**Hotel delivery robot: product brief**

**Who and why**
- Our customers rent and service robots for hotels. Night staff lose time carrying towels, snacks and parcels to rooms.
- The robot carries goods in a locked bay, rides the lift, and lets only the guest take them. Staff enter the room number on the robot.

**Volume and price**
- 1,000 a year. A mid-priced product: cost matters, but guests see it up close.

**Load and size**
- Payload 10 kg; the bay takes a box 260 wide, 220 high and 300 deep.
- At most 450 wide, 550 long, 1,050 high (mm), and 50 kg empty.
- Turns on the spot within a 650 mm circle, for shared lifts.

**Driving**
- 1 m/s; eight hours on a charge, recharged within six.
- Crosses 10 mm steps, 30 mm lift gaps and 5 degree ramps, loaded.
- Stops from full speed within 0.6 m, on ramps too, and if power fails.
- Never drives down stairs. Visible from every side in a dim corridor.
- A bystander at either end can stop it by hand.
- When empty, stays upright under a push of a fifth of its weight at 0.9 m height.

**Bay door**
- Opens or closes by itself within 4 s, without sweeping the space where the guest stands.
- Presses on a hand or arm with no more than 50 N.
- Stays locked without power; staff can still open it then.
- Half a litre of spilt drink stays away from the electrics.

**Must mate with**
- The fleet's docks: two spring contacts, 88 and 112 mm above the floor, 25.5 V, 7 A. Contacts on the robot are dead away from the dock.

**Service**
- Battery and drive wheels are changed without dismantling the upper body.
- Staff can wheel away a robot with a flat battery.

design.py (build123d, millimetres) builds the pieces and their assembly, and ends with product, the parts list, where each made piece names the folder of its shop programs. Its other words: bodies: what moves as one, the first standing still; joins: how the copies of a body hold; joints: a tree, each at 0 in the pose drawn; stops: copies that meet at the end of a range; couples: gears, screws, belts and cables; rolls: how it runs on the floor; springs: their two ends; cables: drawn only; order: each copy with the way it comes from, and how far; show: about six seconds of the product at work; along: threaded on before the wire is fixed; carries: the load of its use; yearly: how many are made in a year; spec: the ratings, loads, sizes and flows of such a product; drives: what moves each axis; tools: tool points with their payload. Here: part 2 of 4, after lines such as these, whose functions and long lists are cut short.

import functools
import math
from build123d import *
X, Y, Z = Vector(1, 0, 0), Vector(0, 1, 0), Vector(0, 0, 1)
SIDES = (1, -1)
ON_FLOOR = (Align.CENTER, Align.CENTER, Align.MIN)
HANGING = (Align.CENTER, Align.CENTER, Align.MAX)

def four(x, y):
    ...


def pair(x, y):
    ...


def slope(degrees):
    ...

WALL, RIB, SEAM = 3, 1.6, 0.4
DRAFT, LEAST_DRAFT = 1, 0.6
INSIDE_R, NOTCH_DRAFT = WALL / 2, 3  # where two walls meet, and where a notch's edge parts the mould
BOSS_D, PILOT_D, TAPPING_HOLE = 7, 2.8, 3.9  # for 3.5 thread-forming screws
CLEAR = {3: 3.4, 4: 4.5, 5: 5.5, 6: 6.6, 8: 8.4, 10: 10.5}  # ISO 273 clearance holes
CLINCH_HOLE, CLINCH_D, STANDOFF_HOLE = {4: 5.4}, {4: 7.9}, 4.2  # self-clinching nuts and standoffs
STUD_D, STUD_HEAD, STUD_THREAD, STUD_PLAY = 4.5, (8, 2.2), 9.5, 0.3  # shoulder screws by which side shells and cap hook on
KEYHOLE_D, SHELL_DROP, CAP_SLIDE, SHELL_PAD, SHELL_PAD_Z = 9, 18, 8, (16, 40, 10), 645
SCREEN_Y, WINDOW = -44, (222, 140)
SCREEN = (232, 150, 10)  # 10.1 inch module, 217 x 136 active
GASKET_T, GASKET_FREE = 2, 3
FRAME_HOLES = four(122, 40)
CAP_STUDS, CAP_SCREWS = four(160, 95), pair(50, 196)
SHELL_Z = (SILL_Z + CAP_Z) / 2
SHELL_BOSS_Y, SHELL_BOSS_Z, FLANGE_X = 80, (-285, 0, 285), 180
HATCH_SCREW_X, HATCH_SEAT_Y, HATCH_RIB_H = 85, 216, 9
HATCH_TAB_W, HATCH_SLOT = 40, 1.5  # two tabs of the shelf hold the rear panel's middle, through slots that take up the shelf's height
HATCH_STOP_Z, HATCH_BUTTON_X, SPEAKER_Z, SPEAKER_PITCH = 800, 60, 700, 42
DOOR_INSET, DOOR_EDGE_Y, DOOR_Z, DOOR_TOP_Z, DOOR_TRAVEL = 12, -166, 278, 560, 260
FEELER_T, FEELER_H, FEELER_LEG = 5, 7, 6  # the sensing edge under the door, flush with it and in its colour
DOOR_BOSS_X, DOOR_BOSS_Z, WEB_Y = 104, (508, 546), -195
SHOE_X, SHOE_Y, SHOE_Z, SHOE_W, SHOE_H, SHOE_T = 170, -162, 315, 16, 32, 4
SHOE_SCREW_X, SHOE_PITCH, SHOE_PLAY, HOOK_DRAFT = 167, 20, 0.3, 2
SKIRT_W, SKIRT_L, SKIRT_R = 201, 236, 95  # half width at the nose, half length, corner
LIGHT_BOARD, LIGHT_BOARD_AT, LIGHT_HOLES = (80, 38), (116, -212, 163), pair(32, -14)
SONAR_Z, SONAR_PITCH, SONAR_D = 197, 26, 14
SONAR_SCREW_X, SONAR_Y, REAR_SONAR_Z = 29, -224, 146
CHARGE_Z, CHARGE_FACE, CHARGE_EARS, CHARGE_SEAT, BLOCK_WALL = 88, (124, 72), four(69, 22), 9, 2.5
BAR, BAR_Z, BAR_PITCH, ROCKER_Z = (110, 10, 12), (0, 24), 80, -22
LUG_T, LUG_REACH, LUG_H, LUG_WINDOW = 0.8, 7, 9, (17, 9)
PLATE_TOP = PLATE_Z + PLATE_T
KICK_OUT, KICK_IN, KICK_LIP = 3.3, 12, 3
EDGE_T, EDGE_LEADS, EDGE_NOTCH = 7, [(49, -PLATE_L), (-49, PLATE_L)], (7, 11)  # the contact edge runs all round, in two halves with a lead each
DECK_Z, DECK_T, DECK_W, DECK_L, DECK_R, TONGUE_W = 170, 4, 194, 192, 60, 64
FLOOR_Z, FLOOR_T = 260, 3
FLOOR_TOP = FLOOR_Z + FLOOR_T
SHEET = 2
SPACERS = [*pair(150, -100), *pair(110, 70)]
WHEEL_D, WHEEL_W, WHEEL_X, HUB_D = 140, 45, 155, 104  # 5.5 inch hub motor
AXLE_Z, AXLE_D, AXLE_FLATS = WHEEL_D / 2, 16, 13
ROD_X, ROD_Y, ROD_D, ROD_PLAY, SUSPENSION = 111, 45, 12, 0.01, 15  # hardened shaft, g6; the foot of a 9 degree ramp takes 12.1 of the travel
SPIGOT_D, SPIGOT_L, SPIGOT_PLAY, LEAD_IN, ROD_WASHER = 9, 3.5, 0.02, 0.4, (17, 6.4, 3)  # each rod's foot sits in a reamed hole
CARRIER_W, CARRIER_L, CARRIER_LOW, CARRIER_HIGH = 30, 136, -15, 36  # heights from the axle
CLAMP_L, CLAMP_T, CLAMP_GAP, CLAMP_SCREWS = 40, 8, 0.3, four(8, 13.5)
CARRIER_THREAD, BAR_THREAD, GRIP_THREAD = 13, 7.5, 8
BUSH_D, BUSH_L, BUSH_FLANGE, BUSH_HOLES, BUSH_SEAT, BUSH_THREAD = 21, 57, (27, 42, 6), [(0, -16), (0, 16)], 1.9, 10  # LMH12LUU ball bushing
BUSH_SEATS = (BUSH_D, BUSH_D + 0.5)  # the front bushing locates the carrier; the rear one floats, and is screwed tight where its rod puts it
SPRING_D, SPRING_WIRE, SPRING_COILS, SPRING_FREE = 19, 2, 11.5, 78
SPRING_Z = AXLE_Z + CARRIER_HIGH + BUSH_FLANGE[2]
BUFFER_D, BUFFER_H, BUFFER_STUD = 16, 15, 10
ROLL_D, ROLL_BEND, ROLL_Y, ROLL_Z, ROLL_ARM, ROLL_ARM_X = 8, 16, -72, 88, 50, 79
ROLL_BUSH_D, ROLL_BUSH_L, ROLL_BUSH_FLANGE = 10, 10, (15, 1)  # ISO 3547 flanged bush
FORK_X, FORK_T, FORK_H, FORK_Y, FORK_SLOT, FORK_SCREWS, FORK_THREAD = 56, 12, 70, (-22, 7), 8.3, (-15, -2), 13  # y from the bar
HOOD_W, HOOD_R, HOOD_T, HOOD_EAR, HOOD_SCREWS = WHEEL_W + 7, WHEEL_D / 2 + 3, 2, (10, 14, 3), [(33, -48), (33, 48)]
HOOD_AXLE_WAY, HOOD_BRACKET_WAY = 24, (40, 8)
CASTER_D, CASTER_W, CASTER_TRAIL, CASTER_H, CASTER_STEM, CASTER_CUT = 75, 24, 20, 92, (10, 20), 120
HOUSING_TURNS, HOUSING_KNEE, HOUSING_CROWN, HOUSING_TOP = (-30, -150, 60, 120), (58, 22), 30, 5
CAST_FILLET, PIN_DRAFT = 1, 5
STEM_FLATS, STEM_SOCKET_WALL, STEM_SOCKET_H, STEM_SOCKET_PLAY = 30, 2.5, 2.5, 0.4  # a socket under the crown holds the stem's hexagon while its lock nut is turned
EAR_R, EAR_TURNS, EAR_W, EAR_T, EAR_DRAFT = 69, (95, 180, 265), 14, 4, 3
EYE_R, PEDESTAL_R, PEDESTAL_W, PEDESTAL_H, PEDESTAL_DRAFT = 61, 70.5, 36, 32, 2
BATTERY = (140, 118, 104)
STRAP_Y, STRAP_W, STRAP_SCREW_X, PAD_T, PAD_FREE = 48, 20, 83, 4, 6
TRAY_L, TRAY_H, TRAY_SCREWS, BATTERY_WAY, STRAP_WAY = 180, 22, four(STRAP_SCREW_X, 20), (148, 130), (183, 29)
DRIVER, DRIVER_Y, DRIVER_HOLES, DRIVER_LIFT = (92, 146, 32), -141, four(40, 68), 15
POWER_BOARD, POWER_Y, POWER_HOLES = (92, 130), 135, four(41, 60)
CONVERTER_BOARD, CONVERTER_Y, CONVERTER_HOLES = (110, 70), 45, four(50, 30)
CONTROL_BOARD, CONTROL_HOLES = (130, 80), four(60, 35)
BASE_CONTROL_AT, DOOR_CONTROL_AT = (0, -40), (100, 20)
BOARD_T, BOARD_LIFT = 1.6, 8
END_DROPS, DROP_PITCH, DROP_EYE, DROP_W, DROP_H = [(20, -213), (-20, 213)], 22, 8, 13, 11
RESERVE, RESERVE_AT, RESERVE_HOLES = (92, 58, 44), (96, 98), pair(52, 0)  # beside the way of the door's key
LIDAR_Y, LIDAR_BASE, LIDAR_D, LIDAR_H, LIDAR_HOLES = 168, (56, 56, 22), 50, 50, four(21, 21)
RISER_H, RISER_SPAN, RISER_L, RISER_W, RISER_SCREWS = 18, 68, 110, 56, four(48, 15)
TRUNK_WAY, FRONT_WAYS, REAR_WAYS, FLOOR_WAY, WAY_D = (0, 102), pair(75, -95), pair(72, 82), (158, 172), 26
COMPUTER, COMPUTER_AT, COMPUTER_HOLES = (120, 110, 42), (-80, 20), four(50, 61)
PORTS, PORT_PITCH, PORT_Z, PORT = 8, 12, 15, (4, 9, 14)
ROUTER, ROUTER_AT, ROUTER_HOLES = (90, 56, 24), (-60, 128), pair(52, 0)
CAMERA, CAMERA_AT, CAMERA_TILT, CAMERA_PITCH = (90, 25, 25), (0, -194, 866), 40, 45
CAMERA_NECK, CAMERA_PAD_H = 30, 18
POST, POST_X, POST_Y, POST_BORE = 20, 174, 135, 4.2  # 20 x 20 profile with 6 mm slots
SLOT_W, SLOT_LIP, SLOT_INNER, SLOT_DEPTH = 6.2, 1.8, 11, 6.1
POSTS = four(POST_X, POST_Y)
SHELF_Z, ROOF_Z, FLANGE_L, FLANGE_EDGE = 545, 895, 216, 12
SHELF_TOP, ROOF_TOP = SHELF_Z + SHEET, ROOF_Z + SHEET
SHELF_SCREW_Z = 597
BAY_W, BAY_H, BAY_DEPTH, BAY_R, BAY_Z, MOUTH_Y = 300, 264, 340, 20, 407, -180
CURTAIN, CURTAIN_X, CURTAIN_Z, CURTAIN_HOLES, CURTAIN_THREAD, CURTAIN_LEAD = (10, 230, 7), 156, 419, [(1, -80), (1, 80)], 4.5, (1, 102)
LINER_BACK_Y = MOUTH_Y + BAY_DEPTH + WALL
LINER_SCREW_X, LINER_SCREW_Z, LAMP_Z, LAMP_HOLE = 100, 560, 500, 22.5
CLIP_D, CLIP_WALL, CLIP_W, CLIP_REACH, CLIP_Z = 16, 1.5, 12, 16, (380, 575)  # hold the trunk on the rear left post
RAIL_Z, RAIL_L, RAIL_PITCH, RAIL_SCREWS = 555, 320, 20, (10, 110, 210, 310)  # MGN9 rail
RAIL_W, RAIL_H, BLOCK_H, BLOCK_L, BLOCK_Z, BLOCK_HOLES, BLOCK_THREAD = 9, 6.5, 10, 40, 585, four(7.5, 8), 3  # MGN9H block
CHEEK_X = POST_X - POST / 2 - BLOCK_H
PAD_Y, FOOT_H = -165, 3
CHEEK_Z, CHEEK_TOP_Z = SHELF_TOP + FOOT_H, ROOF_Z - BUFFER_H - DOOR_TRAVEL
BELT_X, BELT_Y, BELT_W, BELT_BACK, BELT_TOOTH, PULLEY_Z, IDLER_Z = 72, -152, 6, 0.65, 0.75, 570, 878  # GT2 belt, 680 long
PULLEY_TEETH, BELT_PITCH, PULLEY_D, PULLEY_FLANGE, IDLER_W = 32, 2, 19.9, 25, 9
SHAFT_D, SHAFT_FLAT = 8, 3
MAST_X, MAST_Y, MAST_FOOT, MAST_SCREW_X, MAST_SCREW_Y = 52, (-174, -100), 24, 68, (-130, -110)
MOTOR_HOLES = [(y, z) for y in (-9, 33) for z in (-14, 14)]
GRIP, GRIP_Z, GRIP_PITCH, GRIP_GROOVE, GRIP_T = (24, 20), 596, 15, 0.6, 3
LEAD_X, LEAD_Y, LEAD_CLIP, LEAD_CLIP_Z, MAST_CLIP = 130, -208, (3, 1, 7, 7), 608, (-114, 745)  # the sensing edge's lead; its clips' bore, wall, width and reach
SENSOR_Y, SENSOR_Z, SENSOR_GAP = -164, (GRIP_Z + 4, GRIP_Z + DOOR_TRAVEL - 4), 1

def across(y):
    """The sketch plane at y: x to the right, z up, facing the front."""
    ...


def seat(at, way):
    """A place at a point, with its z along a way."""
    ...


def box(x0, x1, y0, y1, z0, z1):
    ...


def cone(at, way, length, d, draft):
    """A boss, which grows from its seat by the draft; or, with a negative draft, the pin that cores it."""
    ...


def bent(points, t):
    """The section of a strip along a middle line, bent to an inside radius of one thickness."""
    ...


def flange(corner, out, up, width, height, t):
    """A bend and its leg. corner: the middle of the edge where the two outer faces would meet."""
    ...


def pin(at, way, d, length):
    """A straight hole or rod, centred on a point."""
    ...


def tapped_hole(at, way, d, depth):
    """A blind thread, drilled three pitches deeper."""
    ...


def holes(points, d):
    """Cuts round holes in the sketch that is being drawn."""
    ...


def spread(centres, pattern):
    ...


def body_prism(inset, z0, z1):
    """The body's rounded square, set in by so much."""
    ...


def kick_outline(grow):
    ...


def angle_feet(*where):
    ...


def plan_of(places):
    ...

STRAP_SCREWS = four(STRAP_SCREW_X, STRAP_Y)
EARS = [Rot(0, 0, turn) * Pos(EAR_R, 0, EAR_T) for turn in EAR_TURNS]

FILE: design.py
def hat(length, span, height, width, t, feet, foot_hole, top=(), top_hole=0):
    """A top-hat bracket along x: span between its legs, height over all."""
    leg, low, high = (span + t) / 2, t / 2, height - t / 2
    with BuildPart() as part:
        extrude(Plane.XZ * bent([(-length / 2, low), (-leg, low), (-leg, high), (leg, high), (leg, low), (length / 2, low)], t), width / 2, both=True)
        with BuildSketch():
            RectangleRounded(length, width, 2 * t)
        extrude(amount=height, mode=Mode.INTERSECT)
        add([pin((x, y, 0), Z, foot_hole, 3 * t) for x, y in feet], mode=Mode.SUBTRACT)
        for x, y in top:
            add(pin((x, y, height), Z, top_hole, 3 * t), mode=Mode.SUBTRACT)
    return part.part


def housing_body(wall, top):
    """The room that a caster sweeps and the shaft that the drop sensor looks down; or, with a wall and a top, the outside round them."""
    (knee_r, knee_z), high, length = HOUSING_KNEE, CASTER_H - PLATE_TOP + top, PEDESTAL_W - 2 * (WALL - wall)
    with BuildPart() as part:
        with BuildSketch(Plane.XZ) as section:
            Polygon((0, 0), (CASTER_CUT / 2 + wall, 0), (knee_r + wall, knee_z + wall / 2), (HOUSING_CROWN, high), (0, high), align=None)
            fillet([v for v in section.vertices() if v.X > 1 and v.Y > 1], 6 + wall)
        revolve(axis=Axis.Z)
        with BuildPart() as pedestal:
            with BuildSketch():
                with Locations((PEDESTAL_R - PEDESTAL_W / 2, 0)):
                    RectangleRounded(length, length, 5 + wall)
            extrude(amount=PEDESTAL_H - HOUSING_TOP + top, taper=PEDESTAL_DRAFT)
            fillet(pedestal.faces().sort_by(Axis.Z)[-1].edges(), CAST_FILLET + wall / 3)
        if wall:
            fillet(part.edges(Select.NEW).filter_by(lambda e: e.center().Z > 0.01), CAST_FILLET)
    return part.part


def caster_housing_casting():
    crown = CASTER_H - PLATE_TOP
    with BuildPart() as part:
        add(housing_body(WALL, HOUSING_TOP))
        with BuildSketch():
            with Locations(*[Rot(0, 0, turn) for turn in EAR_TURNS]):
                SlotCenterPoint((EAR_R - EAR_W / 2, 0), (EAR_R, 0), EAR_W)
        extrude(amount=EAR_T, taper=EAR_DRAFT)
        add(housing_body(0, 0), mode=Mode.SUBTRACT)
        with BuildSketch(Plane.XY.offset(crown)) as rim:
            RegularPolygon(STEM_FLATS / 2 + STEM_SOCKET_PLAY + STEM_SOCKET_WALL, 6, major_radius=False)
            fillet(rim.vertices(), CAST_FILLET + STEM_SOCKET_WALL)
        extrude(amount=-STEM_SOCKET_H, taper=PIN_DRAFT)
        fillet(part.edges(Select.LAST).group_by(Axis.Z)[-1], CAST_FILLET)
        with BuildPart(mode=Mode.SUBTRACT) as socket:
            with BuildSketch(Plane.XY.offset(crown)) as hexagon:
                RegularPolygon(STEM_FLATS / 2 + STEM_SOCKET_PLAY, 6, major_radius=False)
                fillet(hexagon.vertices(), CAST_FILLET)
            extrude(amount=-STEM_SOCKET_H, taper=-PIN_DRAFT)
            fillet(socket.faces().sort_by(Axis.Z)[-1].edges(), STEM_SOCKET_PLAY)
        cored = [(0, 0, crown, HOUSING_TOP, CLEAR[10]), (EYE_R, 0, PEDESTAL_H - HOUSING_TOP, HOUSING_TOP, DROP_EYE + 0.5), *[(x, y, 0, EAR_T, CLEAR[5]) for x, y in plan_of(EARS)]]
        add([cone((x, y, z), Z, length, d, PIN_DRAFT) for x, y, z, length, d in cored], mode=Mode.SUBTRACT)
    return part.part


SENSOR_HOLES = [(EYE_R, side * DROP_PITCH / 2, PEDESTAL_H) for side in SIDES]


def make_caster_housing():
    """Carries a caster and a drop sensor, and shuts the wheel's well off from the electrics; z = 0 lies on the plate."""
    with BuildPart() as part:
        add(caster_housing_casting())
        add([pin(at, Z, 3, 2 * HOUSING_TOP + 2) for at in SENSOR_HOLES], mode=Mode.SUBTRACT)
    return part.part


HOOD_AXLE_Z = AXLE_Z + SUSPENSION - PLATE_TOP


def hood_body(grow):
    """The room of a drive wheel through its whole travel, or with grow the outside round it."""
    r = HOOD_R + grow
    with BuildPart() as part:
        with BuildSketch(Plane.YZ):
            with BuildLine():
                foot = r + HOOD_AXLE_Z * slope(DRAFT)
                flank = Line((foot, 0), (r, HOOD_AXLE_Z))
                TangentArc(flank @ 1, (-r, HOOD_AXLE_Z), tangent=flank % 1)
                Polyline((-r, HOOD_AXLE_Z), (-foot, 0), (foot, 0))
            make_face()
        extrude(amount=HOOD_W, both=True)
        with BuildSketch():
            Rectangle(HOOD_W + 2 * grow, 4 * r)
        extrude(amount=HOOD_AXLE_Z + r, taper=LEAST_DRAFT, mode=Mode.INTERSECT)
        fillet([e for face in (part.faces().sort_by(Axis.X)[n] for n in (0, -1)) for e in face.edges() if e.center().Z > 1], 3 + grow)
    return part.part


def hood_notch(width, high, corner, side):
    """A notch that is open to the hood's rim, in its inner (-1) or outer (1) wall."""
    flare = high * slope(NOTCH_DRAFT)
    with BuildPart() as part:
        with BuildSketch(Plane.YZ) as outline:
            Polygon(*pair(-width / 2 - flare, 0), *pair(width / 2, high), align=None)
            fillet(outline.vertices().group_by(Axis.Y)[-1], corner)
        extrude(amount=side * WHEEL_D)
    return part.part


def hood_notches():
    """For the axle, and for the angle bracket outside the wheel."""
    return [hood_notch(HOOD_AXLE_WAY, HOOD_AXLE_Z + HOOD_AXLE_WAY / 2, 10, -1), hood_notch(*HOOD_BRACKET_WAY, 2, 1)]


def make_wheel_hood():
    """Shuts a drive wheel's slot off from the electrics; x points outward, and z = 0 lies on the plate."""
    reach, width, t = HOOD_EAR
    with BuildPart() as part:
        add(hood_body(HOOD_T))
        with BuildSketch():
            with Locations(*[(x - reach / 2, y) for x, y in HOOD_SCREWS]):
                RectangleRounded(2 * reach, width, 3)
            holes(HOOD_SCREWS, CLEAR[4])
        extrude(amount=t)
        add(hood_body(0), mode=Mode.SUBTRACT)
        add(hood_notches(), mode=Mode.SUBTRACT)
    return part.part


ROLL_TIP_X = ROD_X - CARRIER_W / 2 + ROLL_BUSH_L


def make_roll_bar():
    """Its middle twists, and its cranked ends turn in the carriers; the origin is on the middle's axis."""
    side = [(ROLL_TIP_X, ROLL_ARM), (ROLL_ARM_X, ROLL_ARM), (ROLL_ARM_X, 0)]
    with BuildPart() as part:
        with BuildLine() as path:
            FilletPolyline(*side, *[(-x, y) for x, y in side[::-1]], radius=ROLL_BEND)
        with BuildSketch(Plane(seat((*side[0], 0), X))):
            Circle(ROLL_D / 2)
        sweep(path=path.line)
        chamfer([face.edge() for face in part.faces().filter_by(GeomType.PLANE)], 0.5)
    return part.part


def make_bar_fork():
    """A bearing of the roll bar, whose slot lets the bar follow its cranks; x is the robot's y, and y is up."""
    (front, rear), bar = FORK_Y, ROLL_Z - PLATE_TOP
    with BuildPart() as part:
        with BuildSketch() as outline:
            with Locations(((front + rear) / 2, FORK_H / 2)):
                Rectangle(rear - front, FORK_H)
            fillet(outline.vertices().group_by(Axis.Y)[-1], 4)
            with Locations((rear - 0.5, bar)):
                SlotCenterToCenter(2 * rear, FORK_SLOT, mode=Mode.SUBTRACT)
            chamfer([v for v in outline.vertices() if abs(v.X - rear) < 0.01 and abs(v.Y - bar) < FORK_SLOT], 0.8)
        extrude(amount=FORK_T)
        add([tapped_hole((x, 0, FORK_T / 2), Y, 5, FORK_THREAD) for x in FORK_SCREWS], mode=Mode.SUBTRACT)
    return part.part


def make_lidar_mount():
    return hat(RISER_L, RISER_SPAN, RISER_H, RISER_W, SHEET, RISER_SCREWS, CLEAR[4], LIDAR_HOLES, CLEAR[3])


def make_battery_strap():
    return hat(TRAY_L, BATTERY[0] + 1, BATTERY[2] + PAD_T + SHEET, STRAP_W, SHEET, pair(STRAP_SCREW_X, 0), CLINCH_HOLE[4])


def make_battery_tray():
    """Hangs under the bottom plate, and takes the battery with it when its four screws are out."""
    wall, t = (BATTERY[1] + 1 + SHEET) / 2 + SHEET, SHEET
    with BuildPart() as part:
        extrude(Plane.YZ * bent([(-wall, TRAY_H), (-wall, t / 2), (wall, t / 2), (wall, TRAY_H)], t), TRAY_L / 2, both=True)
        add([pin((x, y, 0), Z, CLEAR[4], 3 * t) for x, y in STRAP_SCREWS], mode=Mode.SUBTRACT)
        add([pin((x, y, 0), Z, CLEAR[5], 3 * t) for x, y in TRAY_SCREWS], mode=Mode.SUBTRACT)
    return part.part


def make_battery_pad():
    """Foam under a strap, which squeezes it by a third."""
    with BuildPart() as part:
        with BuildSketch():
            RectangleRounded(BATTERY[0] - 10, STRAP_W, 2)
        extrude(amount=PAD_FREE)
    return part.part


BUSHES = [(0, -ROD_Y), (0, ROD_Y)]
ROLL_EYE = (ROLL_Y + ROLL_ARM, ROLL_Z - AXLE_Z)


def make_wheel_carrier():
    """Runs on two ball bushings, grips the axle's flats and takes one end of the roll bar; the origin is on the axle."""
    flat = AXLE_FLATS / 2
    with BuildPart() as part:
        with BuildSketch(Plane.XY.offset(CARRIER_LOW)):
            RectangleRounded(CARRIER_W, CARRIER_L, 6)
            for at, d in zip(BUSHES, BUSH_SEATS):
                holes([at], d)
        extrude(amount=CARRIER_HIGH - CARRIER_LOW)
        add(pin((0, *ROLL_EYE), X, ROLL_BUSH_D, CARRIER_W), mode=Mode.SUBTRACT)
        chamfer(part.edges().filter_by(GeomType.CIRCLE).filter_by(lambda e: e.is_closed), LEAD_IN)
        add(box(-CARRIER_W, CARRIER_W, -CLAMP_L / 2 - 1, CLAMP_L / 2 + 1, CARRIER_LOW, CLAMP_GAP - flat), mode=Mode.SUBTRACT)
        add(box(-CARRIER_W, CARRIER_W, -AXLE_D / 2 - 0.05, AXLE_D / 2 + 0.05, CARRIER_LOW, flat), mode=Mode.SUBTRACT)
        add([tapped_hole((x, y, CLAMP_GAP - flat), Z, 5, CARRIER_THREAD) for x, y in CLAMP_SCREWS], mode=Mode.SUBTRACT)
        add([tapped_hole((x, y, CARRIER_HIGH), -Z, 4, BUSH_THREAD) for x, y in spread(BUSHES, BUSH_HOLES)], mode=Mode.SUBTRACT)
    return part.part


def make_axle_clamp():
    with BuildPart() as part:
        with BuildSketch():
            RectangleRounded(CARRIER_W, CLAMP_L, 3)
            holes(CLAMP_SCREWS, CLEAR[5])
        extrude(amount=CLAMP_T)
    return part.part


def tube(d, bore, length):
    with BuildPart() as part:
        with BuildSketch():
            Circle(d / 2)
            Circle(bore / 2, mode=Mode.SUBTRACT)
        extrude(amount=length)
    return part.part


def make_spring():
    return tube(SPRING_D, SPRING_D - 2 * SPRING_WIRE, DECK_Z - SPRING_Z)


BAR_HOLES = [(x, 0) for x in (-BAR_PITCH / 2, 0, BAR_PITCH / 2)]  # the middle one takes the lug


def make_charge_bar():
    length, width, high = BAR
    with BuildPart() as part:
        with BuildSketch():
            SlotOverall(length, width)
        extrude(amount=high)
        chamfer(part.faces().sort_by(Axis.Z)[-1].edges(), 1)
        add([tapped_hole((x, y, 0), Z, 4, BAR_THREAD) for x, y in BAR_HOLES], mode=Mode.SUBTRACT)
    return part.part


def bare_board(size, screws, hole=3.2):
    with BuildPart() as part:
        with BuildSketch():
            RectangleRounded(*size, 2)
            holes(screws, hole)
        extrude(amount=BOARD_T)
    return part.part


def make_power_board():
    return bare_board(POWER_BOARD, POWER_HOLES)


def make_converter_board():
    return bare_board(CONVERTER_BOARD, CONVERTER_HOLES)


def make_control_board():
    return bare_board(CONTROL_BOARD, CONTROL_HOLES)


def make_light_board():
    return bare_board(LIGHT_BOARD, LIGHT_HOLES)


# ---------------------------------------------------------------- upper frame and door drive


def post_section():
    """20 x 20 profile with four 6 mm slots."""
    half, neck, wide = POST / 2, SLOT_W / 2, SLOT_INNER / 2
    side = [(neck, half + 1), (neck, half - SLOT_LIP), (wide, half - SLOT_LIP), (wide, half - 3.3), (2.7, half - SLOT_DEPTH)]
    with BuildSketch() as sketch:
        RectangleRounded(POST, POST, 1.5)
        with PolarLocations(0, 4):
            Polygon(*[(-x, y) for x, y in side], *side[::-1], align=None, mode=Mode.SUBTRACT)
        Circle(POST_BORE / 2, mode=Mode.SUBTRACT)
    return sketch.sketch


POST_H, POST_THREAD = ROOF_Z - FLOOR_TOP, 18


def make_post():
    with BuildPart() as part:
        extrude(post_section(), POST_H)
        add([pin((0, 0, z), Z, 5, 2 * POST_THREAD) for z in (0, POST_H)], mode=Mode.SUBTRACT)
    return part.part


def frame_plan(t, front_r):
    """The plan of a plate between the posts, waisted where its side flanges start."""
    wide, waist, end = POST_X + POST / 2, FLANGE_X - 3 * t, FLANGE_L / 2 + 2 * t
    side = [(wide, MOUTH_Y), (wide, -end), (waist, -end), (waist, end), (wide, end), (wide, HATCH_SEAT_Y - 3 * t)]
    with BuildSketch() as sketch:
        Polygon(*side, *[(-x, y) for x, y in side[::-1]], align=None)
        fillet(sketch.vertices().group_by(Axis.Y)[0], front_r)
        fillet(sketch.vertices().group_by(Axis.Y)[-1], 50)
        fillet([v for v in sketch.vertices() if abs(abs(v.Y) - end) < 0.01], t * 0.75)
    return sketch.sketch


def keyhole(reach):
    """A slot for a stud at the origin, whose head passes at reach along y."""
    with BuildSketch() as sketch:
        SlotCenterPoint((0, reach / 2), (0, 0), STUD_D + STUD_PLAY)
        with Locations((0, reach)):
            Circle(KEYHOLE_D / 2)
    return sketch.sketch


def open_slot():
    """A slot for a stud at the origin, which flares toward the flange's edge."""
    half = (STUD_D + STUD_PLAY) / 2
    with BuildSketch() as sketch:
        Circle(half)
        side = [(half, 0), (half, FLANGE_EDGE / 2), (half + 3, FLANGE_EDGE + 1)]
        Polygon(*side, *[(-x, y) for x, y in side[::-1]], align=None)
    return sketch.sketch


def side_flanges(z0, corner_z, up, stud_z, t, spare=1):
    """The two flanges on which the side shells hang, in a plate whose underside is at z0. spare: room under the studs."""
    high = abs(stud_z - corner_z) + FLANGE_EDGE
    slot = open_slot() if up > 0 else keyhole(SHELL_DROP + spare)
    with BuildPart() as part:
        for side in SIDES:
            add(flange((side * FLANGE_X, 0, corner_z - z0), X * side, Z * up, FLANGE_L, high, t))
        with BuildSketch(Plane.YZ):
            with Locations(*pair(SHELL_BOSS_Y, stud_z - z0 + STUD_PLAY / 2 - spare)):
                add(slot)
        extrude(amount=FLANGE_X, both=True, mode=Mode.SUBTRACT)
    return part.part


def rear_flange(z0, corner_z, up, screw_z, t):
    with BuildPart() as part:
        add(flange((0, HATCH_SEAT_Y, corner_z - z0), Y, Z * up, 2 * (HATCH_SCREW_X + FLANGE_EDGE), abs(screw_z - corner_z) + FLANGE_EDGE, t))
        add([pin((x, y, screw_z - z0), Y, CLINCH_HOLE[4], 3 * t) for x, y in pair(HATCH_SCREW_X, HATCH_SEAT_Y)], mode=Mode.SUBTRACT)
    return part.part


LEVELS = [SHELL_Z + z for z in SHELL_BOSS_Z]


def make_cargo_floor():
    t = FLOOR_T
    with BuildPart() as part:
        with BuildSketch():
            add(frame_plan(t, 8))
            holes(SPACERS, CLEAR[6])
            holes(POSTS, CLEAR[5])
            holes(plan_of(angle_feet("floor")), CLINCH_HOLE[4])
            holes([FLOOR_WAY], WAY_D)
        extrude(amount=t)
        add(side_flanges(FLOOR_Z, FLOOR_Z, 1, LEVELS[0], t, spare=0))
        add(rear_flange(FLOOR_Z, FLOOR_Z, 1, LEVELS[0], t))
    return part.part


MAST_SCREWS = [(MAST_SCREW_X, y) for y in MAST_SCREW_Y]
CAMERA_SCREWS = [(0, -156), (0, -170)]

SHELF_UNIT_SCREWS = spread([COMPUTER_AT], COMPUTER_HOLES) + spread([ROUTER_AT], ROUTER_HOLES) + spread([RESERVE_AT], RESERVE_HOLES)  # all from above, within reach of the hatch


def make_shelf():
    t, front, post = SHEET, MOUTH_Y + WALL, POST_Y - POST / 2
    waist, wide, core, end = FLANGE_X - 3 * t, POST_X + POST / 2, POST_X - POST / 2 - 3, FLANGE_L / 2 + 2 * t
    side = [(core, front + 3 * t), (core, 3 * t - post), (wide, 3 * t - post), (wide, -end), (waist, -end), (waist, end), (wide, end), (wide, post - 3 * t), (core, post - 3 * t), (core, post + 18), (core - 25, post + 18), (core - 25, LINER_BACK_Y)]
    tab, back = HATCH_SCREW_X + FLANGE_EDGE, HATCH_SEAT_Y - 3 * t
    side += [(tab, LINER_BACK_Y), (tab, back), (tab - HATCH_TAB_W, back), (tab - HATCH_TAB_W, LINER_BACK_Y)]
    with BuildPart() as part:
        with BuildSketch():
            Polygon(*side, *[(-x, y) for x, y in side[::-1]], align=None)
            holes(MAST_SCREWS + SHELF_UNIT_SCREWS, CLINCH_HOLE[4])
            holes(spread([DOOR_CONTROL_AT], CONTROL_HOLES), STANDOFF_HOLE)
        extrude(amount=t)
        add(side_flanges(SHELF_Z, SHELF_Z, 1, LEVELS[1], t))
        add(flange((0, front, 0), -Y, Z, 2 * (LINER_SCREW_X + FLANGE_EDGE), LINER_SCREW_Z - SHELF_Z + 7, t))
        add([pin((x, y, LINER_SCREW_Z - SHELF_Z), Y, CLINCH_HOLE[4], 3 * t) for x, y in pair(LINER_SCREW_X, front)], mode=Mode.SUBTRACT)
        for x, y in four(POST_X, post):
            add(flange((x, y, 0), Y * math.copysign(1, y), Z, POST, SHELF_SCREW_Z - SHELF_Z + 8, t))
            add(pin((x, y, SHELF_SCREW_Z - SHELF_Z), Y, CLEAR[4], 3 * t), mode=Mode.SUBTRACT)
        # the rear panel's tabs; the door's key passes between them
        add([flange((x, y, 0), Y, Z, HATCH_TAB_W, LEVELS[1] - SHELF_Z + FLANGE_EDGE, t) for x, y in pair(tab - HATCH_TAB_W / 2, HATCH_SEAT_Y)])
        add([pin((x, y, LEVELS[1] - SHELF_Z), Y, CLINCH_HOLE[4], 3 * t) for x, y in pair(HATCH_SCREW_X, HATCH_SEAT_Y)], mode=Mode.SUBTRACT)
    return part.part


DOOR_BUFFERS = pair(CHEEK_X - SHEET / 2, PAD_Y)


def make_top_plate():
    t = SHEET
    with BuildPart() as part:
        with BuildSketch():
            add(frame_plan(t, 30))
            with Locations((0, 20)):
                RectangleRounded(200, 200, 20, mode=Mode.SUBTRACT)  # way for the screen's leads, and for air
            holes(POSTS, CLEAR[5])
            holes(DOOR_BUFFERS, CLEAR[6])
            holes(MAST_SCREWS + CAMERA_SCREWS, CLEAR[4])
            holes(CAP_SCREWS, TAPPING_HOLE)
            with Locations(*CAP_STUDS):
                add(keyhole(CAP_SLIDE), mode=Mode.SUBTRACT)
        extrude(amount=t)
        add(side_flanges(ROOF_Z, ROOF_TOP, -1, LEVELS[2], t))
        add(rear_flange(ROOF_Z, ROOF_TOP, -1, LEVELS[2], t))
    return part.part


def make_door_carrier():
    """A web behind the door with a cheek on each rail block; z = 0 is the cheeks' lower edge."""
    t, top, low = SHEET, CHEEK_TOP_Z - CHEEK_Z, DOOR_BOSS_Z[0] - 10 - CHEEK_Z
    wide, grip, dip = CHEEK_X - 3 * t, GRIP_Z - CHEEK_Z, 22
    with BuildPart() as part:
        with BuildSketch(across(WEB_Y)) as web:
            side = [(DOOR_BOSS_X + 12, low), (wide - 8, 0), (wide, 0), (wide, top), (wide - 30, top)]
            Polygon(*side, (BELT_X - 14, top), (BELT_X - 14, dip), (14 - BELT_X, dip), (14 - BELT_X, top), *[(-x, z) for x, z in side[::-1]], align=None)
            fillet([v for v in web.vertices() if abs(v.X) < wide - 1 and abs(abs(v.X) - wide + 30) > 1], 5)
            holes([p for z in DOOR_BOSS_Z for p in pair(DOOR_BOSS_X, z - CHEEK_Z)], TAPPING_HOLE)
            holes(spread([(BELT_X, grip)], pair(GRIP_PITCH / 2, 0)), CLEAR[3])
            holes([(LEAD_X + LEAD_CLIP[3], LEAD_CLIP_Z - CHEEK_Z)], 3)
        extrude(amount=-t)
        for side in SIDES:
            add(flange((side * CHEEK_X, WEB_Y, top / 2), X * side, Y, top, -POST_Y + 13 - WEB_Y, t))
            add([pin((side * CHEEK_X, y - POST_Y, BLOCK_Z - CHEEK_Z + z), X, CLEAR[3], 3 * t) for y, z in BLOCK_HOLES], mode=Mode.SUBTRACT)
    return part.part


def make_drive_mast():
    """Carries the door's motor, idler and end sensors between shelf and top plate; x = 0 is its outer face."""
    t, high, (front, rear) = SHEET, ROOF_Z - SHELF_TOP, MAST_Y
    on = lambda y, z: (y, z - SHELF_TOP)
    with BuildPart() as part:
        section = bent([(MAST_FOOT, t / 2), (t / 2, t / 2), (t / 2, high - t / 2), (MAST_FOOT, high - t / 2)], t)
        extrude(across(front) * section, rear - front, dir=Y)
        with BuildSketch(Plane.YZ):
            with Locations(on(BELT_Y, PULLEY_Z)):
                Circle(SHAFT_D / 2 + 2)
            with Locations(*[on(BELT_Y + y, PULLEY_Z + z) for y, z in MOTOR_HOLES]):
                Circle(CLEAR[4] / 2)
            with Locations(*[on(SENSOR_Y, z) for z in SENSOR_Z]):
                Circle(CLEAR[8] / 2)
            with Locations(on(*MAST_CLIP)):
                Circle(3 / 2)
            with Locations(on(BELT_Y, IDLER_Z - 1)):
                SlotCenterToCenter(8, CLEAR[5], rotation=90)  # tensions the belt
        extrude(amount=t, mode=Mode.SUBTRACT)
        add([pin((x - MAST_X, y, z), Z, d, 3 * t) for x, y in MAST_SCREWS for z, d in ((0, CLEAR[4]), (high, CLINCH_HOLE[4]))], mode=Mode.SUBTRACT)
    return part.part


GRIP_Y = BELT_Y - PULLEY_D / 2 - BELT_BACK + GRIP_GROOVE
GRIP_L = GRIP_Y - WEB_Y - SHEET


def make_belt_block():
    """Ties the belt to the door carrier; z runs from the web to the clamp. The groove takes the belt's back, and keeps its teeth in the clamp."""
    with BuildPart() as part:
        with BuildSketch():
            RectangleRounded(*GRIP, 2)
        extrude(amount=GRIP_L)
        add([tapped_hole((x, y, z), way, 3, GRIP_THREAD) for x, y in pair(GRIP_PITCH / 2, 0) for z, way in ((0, Z), (GRIP_L, -Z))], mode=Mode.SUBTRACT)
        add(box(-BELT_W / 2 - 0.2, BELT_W / 2 + 0.2, -GRIP[1], GRIP[1], GRIP_L - GRIP_GROOVE, GRIP_L), mode=Mode.SUBTRACT)
    return part.part


GRIP_TEETH = [n * BELT_PITCH - GRIP[1] / 2 for n in range(GRIP[1] // BELT_PITCH + 1)]


def make_belt_clamp():
    """Meshes with ten teeth of the GT2 belt, so that the worm locks the door by form and not by friction; z = 0 is its toothed face."""
    with BuildPart() as part:
        with BuildSketch():
            RectangleRounded(*GRIP, 2)
            holes(pair(GRIP_PITCH / 2, 0), CLEAR[3])
        extrude(amount=GRIP_T)
        with BuildSketch(Plane.YZ):
            with Locations(*[(y, 0) for y in GRIP_TEETH]):
                Circle(BELT_TOOTH)
        extrude(amount=GRIP[0], both=True, mode=Mode.SUBTRACT)
    return part.part


IDLER_SPACER, IDLER_SPACER_L = (10, 5.2), BELT_X - IDLER_W / 2 - 0.5 - MAST_X - SHEET


def make_idler_spacer():
    with BuildPart() as part:
        add(tube(*IDLER_SPACER, IDLER_SPACER_L))
        chamfer(part.edges().filter_by(GeomType.CIRCLE).filter_by(lambda e: e.radius > 4), 0.3)
    return part.part


BLADE_X, BLADE_W, BLADE_H, BLADE_T, BLADE_RIB = POST_X - SHOE_X, SLOT_W - 2 * SHOE_PLAY, 10, 3, 2.4
HOOK_Z, BLADE_L = -POST_Y - POST / 2 - SHOE_Y + SLOT_LIP + SHOE_PLAY, -POST_Y - POST / 2 - SHOE_Y + SLOT_DEPTH - SHOE_PLAY


def under_hook():
    """The room between the shoe's back and its hook, on its outer side."""
    neck, back = BLADE_X + BLADE_W / 2, -SHOE_T - 1
    with BuildPart() as part:
        with BuildSketch(Plane.XZ):
            Polygon((neck - (HOOK_Z - back) * slope(HOOK_DRAFT), back), (SHOE_W, back), (SHOE_W, HOOK_Z), (neck, HOOK_Z), align=None)
        extrude(amount=SHOE_H, both=True)
    return part.part


def make_door_shoe():
    """Guides the door's foot: its blade hooks behind the lip of the post's slot, over the whole travel. z runs toward the post."""
    hook, tip, lean = SLOT_INNER / 2 - 2 * SHOE_PLAY, BLADE_W / 2 - 0.5, BLADE_L * slope(LEAST_DRAFT)
    inner, rib_edge = BLADE_W / 2 - BLADE_T - 0.5, -BLADE_W / 2
    blade = [(inner - lean, 0), (hook + 1, 0), (hook, HOOK_Z), (hook - 0.1, HOOK_Z + 1.2), (tip, BLADE_L), (inner, BLADE_L)]
    stiffener = [(rib_edge - lean, 0), (inner + 1, 0), (inner + 1, BLADE_L), (-tip, BLADE_L), (rib_edge, HOOK_Z)]
    with BuildPart() as part:
        with BuildSketch():
            RectangleRounded(SHOE_W, SHOE_H, 2)
        extrude(amount=-SHOE_T, taper=-DRAFT)
        for section, high in ((blade, BLADE_H), (stiffener, BLADE_RIB)):
            with BuildPart():
                with BuildSketch(Plane.XZ):
                    Polygon(*[(BLADE_X + x, z) for x, z in section], align=None)
                extrude(amount=high, both=True)
                with BuildSketch():
                    Rectangle(2 * SHOE_W, high + 2 * lean)
                extrude(amount=BLADE_L, taper=LEAST_DRAFT, mode=Mode.INTERSECT)
        add(under_hook(), mode=Mode.SUBTRACT)
        add([cone((SHOE_SCREW_X - SHOE_X, up * SHOE_PITCH / 2, -SHOE_T), Z, SHOE_T, 3.3, DRAFT) for up in SIDES], mode=Mode.SUBTRACT)
    return part.part


CAMERA_PLACE = Pos(*CAMERA_AT) * Rot(CAMERA_TILT, 0, 0)


def make_camera_bracket():
    """Hangs from the top plate and tilts the camera down; z = 0 is the plate's underside."""
    t, drop = SHEET, ROOF_Z - CAMERA_AT[2]
    middle = lambda along: (CAMERA_PLACE * Pos(0, t / 2, along)).position - Z * ROOF_Z
    bend, tip = middle((drop - t / 2 - t / 2 * math.sin(math.radians(CAMERA_TILT))) / math.cos(math.radians(CAMERA_TILT))), middle(0)
    with BuildPart() as part:
        extrude(Plane.YZ * bent([(CAMERA_SCREWS[0][1] + 9, -t / 2), (bend.Y, -t / 2), (tip.Y, tip.Z)], t), CAMERA_NECK / 2, both=True)
        with BuildSketch(Plane(Pos(0, 0, -ROOF_Z) * CAMERA_PLACE * Plane.XZ.location)):  # wider than the neck, so that a driver reaches its screws
            RectangleRounded(CAMERA_PITCH + 16, CAMERA_PAD_H, 3)
        extrude(amount=-t)
        add([pin((x, y, 0), Z, CLINCH_HOLE[4], 3 * t) for x, y in CAMERA_SCREWS], mode=Mode.SUBTRACT)
        add([pin(middle(0) + X * x, middle(1).cross(X) - middle(0).cross(X), CLEAR[3], 3 * t) for x, _ in pair(CAMERA_PITCH / 2, 0)], mode=Mode.SUBTRACT)
    return part.part


def make_screen_frame():
    with BuildPart() as part:
        with BuildSketch():
            RectangleRounded(2 * FRAME_HOLES[0][0] + 12, SCREEN[1] - 20, 6)
            RectangleRounded(SCREEN[0] - 40, SCREEN[1] - 56, 10, mode=Mode.SUBTRACT)
            holes(FRAME_HOLES, TAPPING_HOLE)
        extrude(amount=SHEET)
    return part.part


def make_screen_gasket():
    """Foam tape round the glass, which squeezes it by a third."""
    with BuildPart() as part:
        with BuildSketch():
            RectangleRounded(*SCREEN[:2], 3)
            RectangleRounded(*WINDOW, 2, mode=Mode.SUBTRACT)
        extrude(amount=GASKET_FREE)
    return part.part


# ---------------------------------------------------------------- bought parts

HEADS = {"ISO4762": {3: (5.5, 3, 2.5), 4: (7, 4, 3), 5: (8.5, 5, 4)}, "ISO7380": {3: (5.7, 1.65, 2), 4: (7.6, 2.2, 2.5), 5: (9.5, 2.75, 3), 6: (10.5, 3.3, 4)}, "TAPPING": {2.9: (5.5, 2.4, 0), 3.5: (6.6, 2.9, 0)}}


@functools.cache
def make_screw(standard):
    kind, size = standard.split()
    d, length = map(float, size.lstrip("M").split("x"))
    head, high, key = HEADS[kind][d]
    tip = [(0.1 * d, -length), (d / 2, 0.8 * d - length)] if kind == "TAPPING" else [(0.38 * d, -length), (d / 2, 0.12 * d - length)]
    crown = {"ISO4762": [(0.5, 0.9), (0.45, 1)], "ISO7380": [(0.5, 0.15), (0.455, 0.4), (0.26, 1)], "TAPPING": [(0.5, 0.55), (0.33, 1)]}[kind]
    with BuildPart() as part:
        with BuildSketch(Plane.XZ):
            Polygon((0, -length), *tip, (d / 2, 0), (head / 2, 0), *[(r * head, z * high) for r, z in crown], (0, high), align=None)
        revolve(axis=Axis.Z)
        with BuildSketch(Plane.XY.offset(high)):
            if key:
                RegularPolygon(key / 2, 6, major_radius=False)
            else:
                Rectangle(0.55 * head, 0.7)
                Rectangle(0.7, 0.55 * head)
        extrude(amount=-0.55 * high, mode=Mode.SUBTRACT)
    return part.part


def nut(d, flats, high):
    with BuildPart() as part:
        with BuildSketch():
            RegularPolygon(flats / 2, 6, major_radius=False)
            Circle(d / 2, mode=Mode.SUBTRACT)
        extrude(amount=high)
    return part.part


def turned(*outline):
    """A round part from its half section (radius, z)."""
    with BuildPart() as part:
        with BuildSketch(Plane.XZ):
            Polygon(*outline, align=None)
        revolve(axis=Axis.Z)
    return part.part


def make_slot_nut(d):
    """For a 6 mm slot, in which its sprung ball holds it at any height; z = 0 is the profile's face, and the slot runs along y."""
    neck, wide = SLOT_W / 2 - 0.15, SLOT_INNER / 2 - 0.5
    side = [(neck, -0.5), (neck, -SLOT_LIP), (wide, -SLOT_LIP), (wide, -3.3), (wide - 1.5, -4.8)]
    with BuildPart() as part:
        with BuildSketch(Plane.XZ):
            Polygon(*[(-x, z) for x, z in side], *side[::-1], align=None)
        extrude(amount=8, both=True)
        add(turned((0, -SLOT_DEPTH), (0.6, -SLOT_DEPTH), (1.3, 0.6 - SLOT_DEPTH), (1.5, -4), (0, -4)).moved(Pos(0, 5.5)))
        add(pin((0, 0, 0), Z, d, POST), mode=Mode.SUBTRACT)
    return part.part


def make_clinch_nut(d):
    shank, body = CLINCH_HOLE[d] / 2, CLINCH_D[d] / 2
    return turned((d / 2, -0.9), (shank, -0.9), (shank, 0), (body, 0), (body, 2), (d / 2, 2))


def make_lock_nut(d, flats, high, collar, over_all):
    with BuildPart() as part:
        add(nut(d, flats, high))
        add(turned((d / 2, high), (collar / 2, high), (0.425 * collar, over_all), (d / 2, over_all)))
    return part.part


def make_washer_screw():
    """M3 x 5 with a captive washer, whose underside is z = 0."""
    with BuildPart() as part:
        add(make_screw("ISO7380 M3x5").moved(Pos(0, 0, 0.5)))
        Cylinder(3.5, 0.5, align=ON_FLOOR)
    return part.part


def make_stud(t):
    """A thread-forming shoulder screw for a sheet of thickness t; z = 0 is its shoulder's seat."""
    (head, high), neck = STUD_HEAD, t + STUD_PLAY
    with BuildPart() as part:
        add(turned((0, -STUD_THREAD), (0.35, -STUD_THREAD), (1.75, 2.8 - STUD_THREAD), (1.75, 0), (STUD_D / 2, 0), (STUD_D / 2, neck),
                   (head / 2 - 0.6, neck), (head / 2, neck + 0.6), (head / 2, neck + high), (0, neck + high)))
        with BuildSketch(Plane.XY.offset(neck + high)):
            RegularPolygon(1.25, 6, major_radius=False)
        extrude(amount=-2, mode=Mode.SUBTRACT)
    return part.part


def make_lug():
    """A ring terminal with its barrel bent up."""
    with BuildPart() as part:
        with BuildSketch():
            Circle(4)
            Rectangle(LUG_REACH, 4, align=(Align.MIN, Align.CENTER))
            Circle(2.15, mode=Mode.SUBTRACT)
        extrude(amount=LUG_T)
        with Locations((LUG_REACH, 0)):
            Cylinder(2.2, LUG_H, align=ON_FLOOR)
    return part.part


def p_clip(bore, wall, width, reach, t, screw):
    """z = 0 is the face that it is screwed to, and the cables run along y."""
    r = bore / 2 + wall
    with BuildPart() as part:
        add(pin((-reach, 0, r), Y, 2 * r, width))
        add(box(-reach, width / 2, -width / 2, width / 2, 0, t))
        add([pin((-reach, 0, r), Y, bore, width), pin((0, 0, 0), Z, CLEAR[screw], 3 * t)], mode=Mode.SUBTRACT)
    return part.part


def make_cable_clip():
    return p_clip(CLIP_D, CLIP_WALL, CLIP_W, CLIP_REACH, SHEET, 4)


def make_lead_clip():
    return p_clip(*LEAD_CLIP, SHEET, 3)


def make_bar_bush():
    """z = 0 is the underside of its flange."""
    (flange_d, t), bore, seat_r = ROLL_BUSH_FLANGE, ROLL_D / 2 + 0.05, ROLL_BUSH_D / 2 + 0.02
    return turned((bore, t - ROLL_BUSH_L), (seat_r - 0.3, t - ROLL_BUSH_L), (seat_r, t + 0.8 - ROLL_BUSH_L), (seat_r, 0), (flange_d / 2, 0), (flange_d / 2, t), (bore, t))


def hexagon_post(d, flats, high):
    """A brass hexagon post, male and female."""
    with BuildPart() as part:
        with BuildSketch():
            RegularPolygon(flats / 2, 6, major_radius=False)
        extrude(amount=high)
        Cylinder(d / 2, d + 2, align=HANGING)
        add(pin((0, 0, high), Z, d, 4 * d), mode=Mode.SUBTRACT)
    return part.part


def make_bush():
    """A long linear ball bushing with wipers at both ends; z = 0 is the underside of its flange."""
    wide, long, t = BUSH_FLANGE
    with BuildPart() as part:
        with BuildSketch():
            Circle(long / 2)
            Rectangle(wide, long, mode=Mode.INTERSECT)
        extrude(amount=t)
        Cylinder(BUSH_D / 2 - 0.01, BUSH_L - t, align=HANGING)
        Cylinder(ROD_D / 2 + 0.01, 2 * BUSH_L, mode=Mode.SUBTRACT)
        with Locations(*[(x, y, t) for x, y in BUSH_HOLES]):
            CounterBoreHole(CLEAR[4] / 2, 3.75, t - BUSH_SEAT, t)
    return part.part


def make_contact_edge():
    """A rubber switching strip round half of the base, 2 proud of nose and tail; z = 0 lies on the plate's underside."""
    with BuildPart() as part:
        with BuildSketch():
            add(kick_outline(KICK_OUT + EDGE_T))
            add(kick_outline(KICK_OUT), mode=Mode.SUBTRACT)
        extrude(amount=WALL, both=True)
        fillet([e for level in (0, -1) for e in part.faces().sort_by(Axis.Z)[level].outer_wire().edges()], 2)
        split(bisect_by=across(-SEAM), keep=Keep.TOP)
    return part.part


def make_door_edge():
    """A hollow rubber switching strip under the door's whole closing edge, with a leg that sticks inside the door; z = 0 is the door's lower edge."""
    with BuildPart() as part:
        add(body_prism(DOOR_INSET, -FEELER_H, 0))
        add(body_prism(DOOR_INSET + WALL, 0, FEELER_LEG))
        add(body_prism(DOOR_INSET + FEELER_T, -FEELER_H, FEELER_LEG), mode=Mode.SUBTRACT)
        fillet(part.faces().sort_by(Axis.Z)[0].edges(), 2)
        split(bisect_by=across(DOOR_EDGE_Y), keep=Keep.TOP)
    return part.part


def make_light_curtain():
    """Sender or receiver; z = 0 is its back, and it runs along y."""
    with BuildPart() as part:
        add(casing(CURTAIN, 1, CURTAIN_HOLES, 3, CURTAIN_THREAD))
        with Locations(Pos(CURTAIN[0] / 2, 0, CURTAIN[2]) * Rot(0, 45, 0)):
            Box(10, CURTAIN[1], 3, mode=Mode.SUBTRACT)  # bevelled away from the door's corner
        with Locations((-CURTAIN[0] / 2, 0, CURTAIN[2] / 2)), GridLocations(0, 20, 1, 12):
            Box(1, 4, 4, mode=Mode.SUBTRACT)  # eyes
    return part.part


def make_buffer():
    """A rubber buffer below z = 0, with its stud above."""
    return turned((0, -BUFFER_H), (BUFFER_D / 2 - 1, -BUFFER_H), (BUFFER_D / 2, 1 - BUFFER_H), (BUFFER_D / 2, 0), (3, 0), (3, BUFFER_STUD), (0, BUFFER_STUD))


def make_foot(d, high):
    """A self-adhesive rubber foot below z = 0."""
    return turned((0, -high), (0.42 * d, -high), (d / 2, 0), (0, 0))


def make_grommet(t):
    r = WAY_D / 2
    return turned((r - 2, -1.5), (r + 2, -1.5), (r + 2, 0), (r, 0), (r, t), (r + 2, t), (r + 2, t + 1.5), (r - 2, t + 1.5))


AXLE_END, AXLE_SHOULDER = ROD_X - CARRIER_W / 2 + 3 - WHEEL_X, ROD_X + CARRIER_W / 2 - WHEEL_X


def make_hub_stator():
    """z is the axis"""
    half = WHEEL_W / 2
    with BuildPart() as part:
        add(turned((0, half - 3), (0, 0), (4, 0), (4, AXLE_END), (AXLE_D / 2, AXLE_END), (AXLE_D / 2, AXLE_SHOULDER), (10, AXLE_SHOULDER), (10, 2 - half),
                   (17.5, 2 - half), (17.5, 10.5 - half), (28, 10.5 - half), (28, half - 11.5), (17.5, half - 11.5), (17.5, half - 3)))
        with BuildSketch():
            Circle(44)
            Circle(27, mode=Mode.SUBTRACT)
            with PolarLocations(39, 18):
                Rectangle(14, 4, mode=Mode.SUBTRACT)
        extrude(amount=11, both=True)
        add(turned((28, -15), (40, -15), (40, 15), (28, 15)))  # windings
        for side in SIDES:
            add(box(-AXLE_D, AXLE_D, *sorted((side * AXLE_FLATS / 2, side * AXLE_D)), AXLE_END, AXLE_SHOULDER), mode=Mode.SUBTRACT)
    return part.part


def make_hub_rotor():
    """The turning part: a shell with its magnet ring and two bolted covers."""
    half, rim = WHEEL_W / 2, HUB_D / 2
    with BuildPart() as part:
        add(turned((10.2, -half), (24, -half), (28, 2 - half), (rim, 2 - half), (rim, half - 2), (28, half - 2), (24, half), (0, half), (0, half - 2.95),
                   (17.55, half - 2.95), (17.55, half - 11), (21, half - 11), (23, half - 6), (44.6, half - 6), (44.6, 6 - half), (23, 6 - half), (21, 10 - half),
                   (17.55, 10 - half), (17.55, 1.95 - half), (10.2, 1.95 - half)))
        with BuildSketch():
            with PolarLocations(rim - 4, 6):
                Circle(3)
        extrude(amount=half, both=True)
    return part.part


def make_tyre():
    half, r = WHEEL_W / 2, WHEEL_D / 2
    tread = [(r - 8, half), (r - 2.5, half - 2), (r, half - 7), (r, 7), (r - 2, 6.5), (r - 2, 4.5), (r, 4)]
    return turned((HUB_D / 2, 2 - half), (HUB_D / 2 + 2, -half), *[(a, -z) for a, z in tread], *tread[::-1], (HUB_D / 2 + 2, half), (HUB_D / 2, half - 2))


def make_caster_stem():
    """z = 0 is its shoulder; below it a hexagon, the swivel race and the kingpin."""
    d, length = CASTER_STEM
    with BuildPart() as part:
        with BuildSketch():
            RegularPolygon(STEM_FLATS / 2, 6, major_radius=False)
        extrude(amount=-3)
        add(turned((0, -14), (8, -14), (8, -12.05), (4, -12.05), (4, -6), (17, -6), (17, -3), (d / 2, -3), (d / 2, length), (0, length)))
    return part.part


def make_caster_fork():
    axle, gap = CASTER_D / 2 - CASTER_H, CASTER_W / 2 + 1
    with BuildPart() as part:
        with BuildSketch(Plane.YZ.offset(gap)) as cheek:
            with Locations((CASTER_TRAIL, axle)):
                Circle(8)
            with Locations((0, -10)):
                Rectangle(26, 4)
            make_hull(cheek.edges())
        extrude(amount=2)
        mirror(about=Plane.YZ)
        add(turned((4.05, -12), (20, -12), (20, -8), (17, -6.05), (4.05, -6.05)))
        add(pin((0, CASTER_TRAIL, axle), X, 6, 2 * gap + 6))
    return part.part


def make_caster_wheel():
    r, half = CASTER_D / 2, CASTER_W / 2
    side = [(3.05, half + 0.9), (7, half + 0.9), (8, half - 3), (r - 10, half - 3), (r - 9, half), (r - 3, half), (r, half - 4)]
    return turned(*[(a, -z) for a, z in side], *side[::-1])


def casing(size, radius, tapped=(), d=0, depth=7):
    """A bought unit's case, standing on z = 0, with tapped holes in its underside."""
    with BuildPart() as part:
        with BuildSketch():
            RectangleRounded(*size[:2], radius)
        extrude(amount=size[2])
        for x, y in tapped:
            add(pin((x, y, 0), Z, d, 2 * depth), mode=Mode.SUBTRACT)
    return part.part


def flanged(size, radius, screws, d):
    """A bought unit's case on a base plate, whose ears take screws from above."""
    plan = [max(size[k], 2 * max(p[k] for p in screws) + 3 * d) for k in (0, 1)]
    with BuildPart() as part:
        with BuildSketch():
            RectangleRounded(*plan, radius)
            holes(screws, CLEAR[d])
        extrude(amount=SHEET)
        add(casing(size, radius))
    return part.part


def make_battery():
    with BuildPart() as part:
        add(casing(BATTERY, 4))
        add(box(-16, 16, 6, 16, BATTERY[2], BATTERY[2] + 6))  # XT60 socket
        add(box(-6, 6, -16, -10, BATTERY[2], BATTERY[2] + 6))  # the gauge's CAN socket
    return part.part


def make_wheel_driver():
    w, length, high = DRIVER
    with BuildPart() as part:
        with BuildSketch():
            RectangleRounded(w, length, 3)
            holes(DRIVER_HOLES, CLEAR[4])
        extrude(amount=3)
        add(casing((w, length - 22, high - 8), 2))
        with BuildSketch(Plane.XY.offset(high - 8)):
            with GridLocations(7, 0, 7, 1):
                Rectangle(2, length - 26)  # fins
            with Locations(*pair(36, -25), *pair(36, 25)):
                Rectangle(10, 36)  # plug-in terminals
        extrude(amount=8)
    return part.part


def make_lidar():
    base = LIDAR_BASE[2]
    with BuildPart() as part:
        add(casing(LIDAR_BASE, 6, LIDAR_HOLES, 3))
        add(turned((0, base), (LIDAR_D / 2, base), (LIDAR_D / 2, base + 9), (LIDAR_D / 2 - 1, base + 10), (LIDAR_D / 2 - 3, LIDAR_H - 1), (LIDAR_D / 2 - 4, LIDAR_H), (0, LIDAR_H)))
    return part.part


def make_drop_sensor():
    with BuildPart() as part:
        with BuildSketch():
            RectangleRounded(DROP_PITCH + 7, DROP_W, 2)
            holes(pair(DROP_PITCH / 2, 0), CLEAR[3])
        extrude(amount=2)
        add(casing((14, DROP_W, DROP_H), 2))
        Cylinder(DROP_EYE / 2, 4, align=HANGING)
    return part.part


def make_sonar():
    """Two transducers on their board; z = 0 is the board's front."""
    with BuildPart() as part:
        with BuildSketch():
            RectangleRounded(2 * SONAR_SCREW_X + 8, 18, 2)
            holes(pair(SONAR_SCREW_X, 0), 3.3)
        extrude(amount=-BOARD_T)
        with Locations(*pair(SONAR_PITCH / 2, 0)):
            Cylinder(SONAR_D / 2, SKIRT_L + SONAR_Y - 0.5, align=ON_FLOOR)
        Box(12, 6, 8, align=HANGING)
    return part.part


def make_stop_button():
    """22 mm latching mushroom button; z = 0 is the panel's face."""
    with BuildPart() as part:
        add(turned((0, -20), (11, -20), (11, 0), (14, 0), (14, 3), (9, 4), (9, 10), (15, 10), (15, 15), (12, 17), (6, 18.2), (0, 18.5)))
        Box(16, 14, 38, align=HANGING)
    return part.part


def make_rocker_switch():
    with BuildPart() as part:
        Box(19, 12.7, 11, align=HANGING)
        Box(7.8, 4.8, 17.1, align=HANGING)
        Box(21, 15, 2, align=ON_FLOOR)
        with BuildSketch(Plane.XZ):
            Polygon((-8.3, 2), (8.3, 2), (8.3, 5.1), (-8.3, 3.1), align=None)
            Polygon(*pair(-9.5, -9), *pair(9.9, -BLOCK_WALL), align=None)  # catches
        extrude(amount=5, both=True)
    return part.part


def make_push_button():
    """7 mm panel button; z = 0 is the panel's face."""
    return turned((0, -16), (3.2, -16), (3.2, -9), (3.5, -9), (3.5, 0), (5.5, 0), (5.5, 1.5), (2.5, 2), (2.5, 4), (0, 4))


def make_bay_lamp():
    return turned((0, -14), (11, -14), (11, 0), (14, 0), (13, 2), (7, 3.5), (0, 4))


SPEAKER_HOLES = four(SPEAKER_PITCH / 2 + 1, SPEAKER_PITCH / 2 + 1)


def make_speaker():
    with BuildPart() as part:
        with BuildSketch():
            RectangleRounded(52, 52, 4)
            holes(SPEAKER_HOLES, 3.3)
        extrude(amount=-2)
        add(turned((0, -24), (15, -24), (15, -13), (24, -2), (24, 5), (22, 5), (8, -1), (0, 1)))
    return part.part


def make_computer():
    w, length, high = COMPUTER
    with BuildPart() as part:
        add(flanged((w, length, high - 12), 6, COMPUTER_HOLES, 4))
        with BuildSketch(Plane.XY.offset(high - 12)):
            with GridLocations(9, 0, 12, 1):
                Rectangle(2, length - 10)  # fins
            RectangleRounded(62, 62, 5)
            Circle(28, mode=Mode.SUBTRACT)
            Circle(12)
            with PolarLocations(19, 7):
                Rectangle(16, 2, rotation=25)  # fan
        extrude(amount=12)
        with Locations((w / 2 + PORT[0] / 2, 0, PORT_Z)), GridLocations(0, PORT_PITCH, 1, PORTS):
            Box(*PORT)
    return part.part


def make_router():
    with BuildPart() as part:
        add(flanged(ROUTER, 4, ROUTER_HOLES, 4))
        with Locations(*pair(30, 16)):
            with Locations((0, 0, ROUTER[2])):
                Cone(5, 3.5, 110, align=ON_FLOOR)  # aerials
    return part.part


def make_camera():
    """y = 0 is its back, which has two M3 holes."""
    w, deep, high = CAMERA
    with BuildPart() as part:
        with BuildSketch(across(0)):
            SlotOverall(w, high)
        extrude(amount=deep)
        add([pin((x, -deep, 0), Y, 9, 2) for x in (-30, -10, 20, 33)], mode=Mode.SUBTRACT)
        add([pin((x, 0, 0), Y, 3, 10) for x, _ in pair(CAMERA_PITCH / 2, 0)], mode=Mode.SUBTRACT)
    return part.part


def make_touchscreen():
    with BuildPart() as part:
        add(casing(SCREEN, 3))
        Box(110, 60, 9, align=HANGING)  # its driver board
    return part.part


def make_rail():
    """z = 0 is its back, and it runs along y."""
    with BuildPart() as part:
        add(box(-RAIL_W / 2, RAIL_W / 2, 0, RAIL_L, 0, RAIL_H))
        for side in SIDES:
            add(box(*sorted((side * (RAIL_W / 2 - 0.8), side * RAIL_W)), 0, RAIL_L, 3.6, 5.2), mode=Mode.SUBTRACT)
        with Locations(*[(0, y, RAIL_H) for y in range(RAIL_PITCH // 2, RAIL_L, RAIL_PITCH)]):
            CounterBoreHole(1.75, 3, 3.5)
    return part.part


def make_rail_block():
    play = 0.04
    with BuildPart() as part:
        add(box(-10, 10, -BLOCK_L / 2, BLOCK_L / 2, 2, BLOCK_H))
        add(box(-RAIL_W / 2 - play, RAIL_W / 2 + play, -BLOCK_L, BLOCK_L, 0, RAIL_H + play), mode=Mode.SUBTRACT)
        for side in SIDES:
            add(box(*sorted((side * (RAIL_W / 2 - 0.8 + play), side * 6)), -BLOCK_L / 2, BLOCK_L / 2, 3.6 + play, 5.2 - play))
        add([pin((x, y, BLOCK_H), Z, 3, 2 * BLOCK_THREAD) for x, y in BLOCK_HOLES], mode=Mode.SUBTRACT)
    return part.part


def make_door_motor():
    """Worm gearbox, motor and Hall encoder; the output is on the x axis, and x = 0 is the mounting face."""
    with BuildPart() as part:
        with BuildSketch(Plane.YZ):
            with Locations((11, 0)):
                RectangleRounded(58, 40, 4)
        extrude(amount=-34)
        add(pin((-18, 68, 0), Y, 36, 57))
        add(pin((-18, 103, 0), Y, 32, 14))
        with BuildSketch(across(110)):  # the motor shaft's rear end takes a key, which winds the door up without power
            with Locations((-18, 0)):
                RegularPolygon(2, 6, major_radius=False)
        extrude(amount=6, mode=Mode.SUBTRACT)
        add(pin((0, 0, 0), X, SHAFT_D + 0.06, 40), mode=Mode.SUBTRACT)
        add(pin((-14, 0, 0), X, 26.1, 12.1), mode=Mode.SUBTRACT)
        add([pin((0, y, z), X, 4, 14) for y, z in MOTOR_HOLES], mode=Mode.SUBTRACT)
    return part.part

def d_shaft(start, end, grow=0):
    """The door motor's shaft with its flat, along z."""
    with BuildPart() as part:
        with BuildSketch(Plane.XY.offset(start)):
            Circle(SHAFT_D / 2 + grow)
            with Locations((0, SHAFT_FLAT + grow + 2)):
                Rectangle(SHAFT_D, 4, mode=Mode.SUBTRACT)
        extrude(amount=end - start)
    return part.part


def make_door_motor_shaft():
    with BuildPart() as part:
        add(turned((0, -20), (13, -20), (13, -8), (SHAFT_D / 2, -8), (SHAFT_D / 2, 6), (0, 6)))
        add(d_shaft(6, BELT_X - MAST_X + 6))
    return part.part


def toothed_wheel():
    """GT2, 32 teeth, flanged; z = 0 is the belt's middle."""
    inner = IDLER_W / 2 - 1
    with BuildPart() as part:
        with BuildSketch():
            Circle(PULLEY_D / 2)
            with PolarLocations(PULLEY_D / 2 - 0.2, PULLEY_TEETH):
                Circle(0.56, mode=Mode.SUBTRACT)
        extrude(amount=inner, both=True)
        add([pin((0, 0, side * (inner + 0.5)), Z, PULLEY_FLANGE, 1) for side in SIDES])
    return part.part


def make_pulley():
    with BuildPart() as part:
        add(toothed_wheel())
        add(pin((0, 0, -IDLER_W / 2 - 4), Z, 18, 8))
        add(d_shaft(-20, 20), mode=Mode.SUBTRACT)
        add(Solid.make_cylinder(2, 10, Plane(seat((0, 0, -IDLER_W / 2 - 4), Y))), mode=Mode.SUBTRACT)
    return part.part


def make_idler_wheel():
    with BuildPart() as part:
        add(toothed_wheel())
        add([pin((0, 0, 0), Z, 9.1, 2 * IDLER_W), pin((0, 0, 0), Z, 13.1, 5.1)], mode=Mode.SUBTRACT)
    return part.part
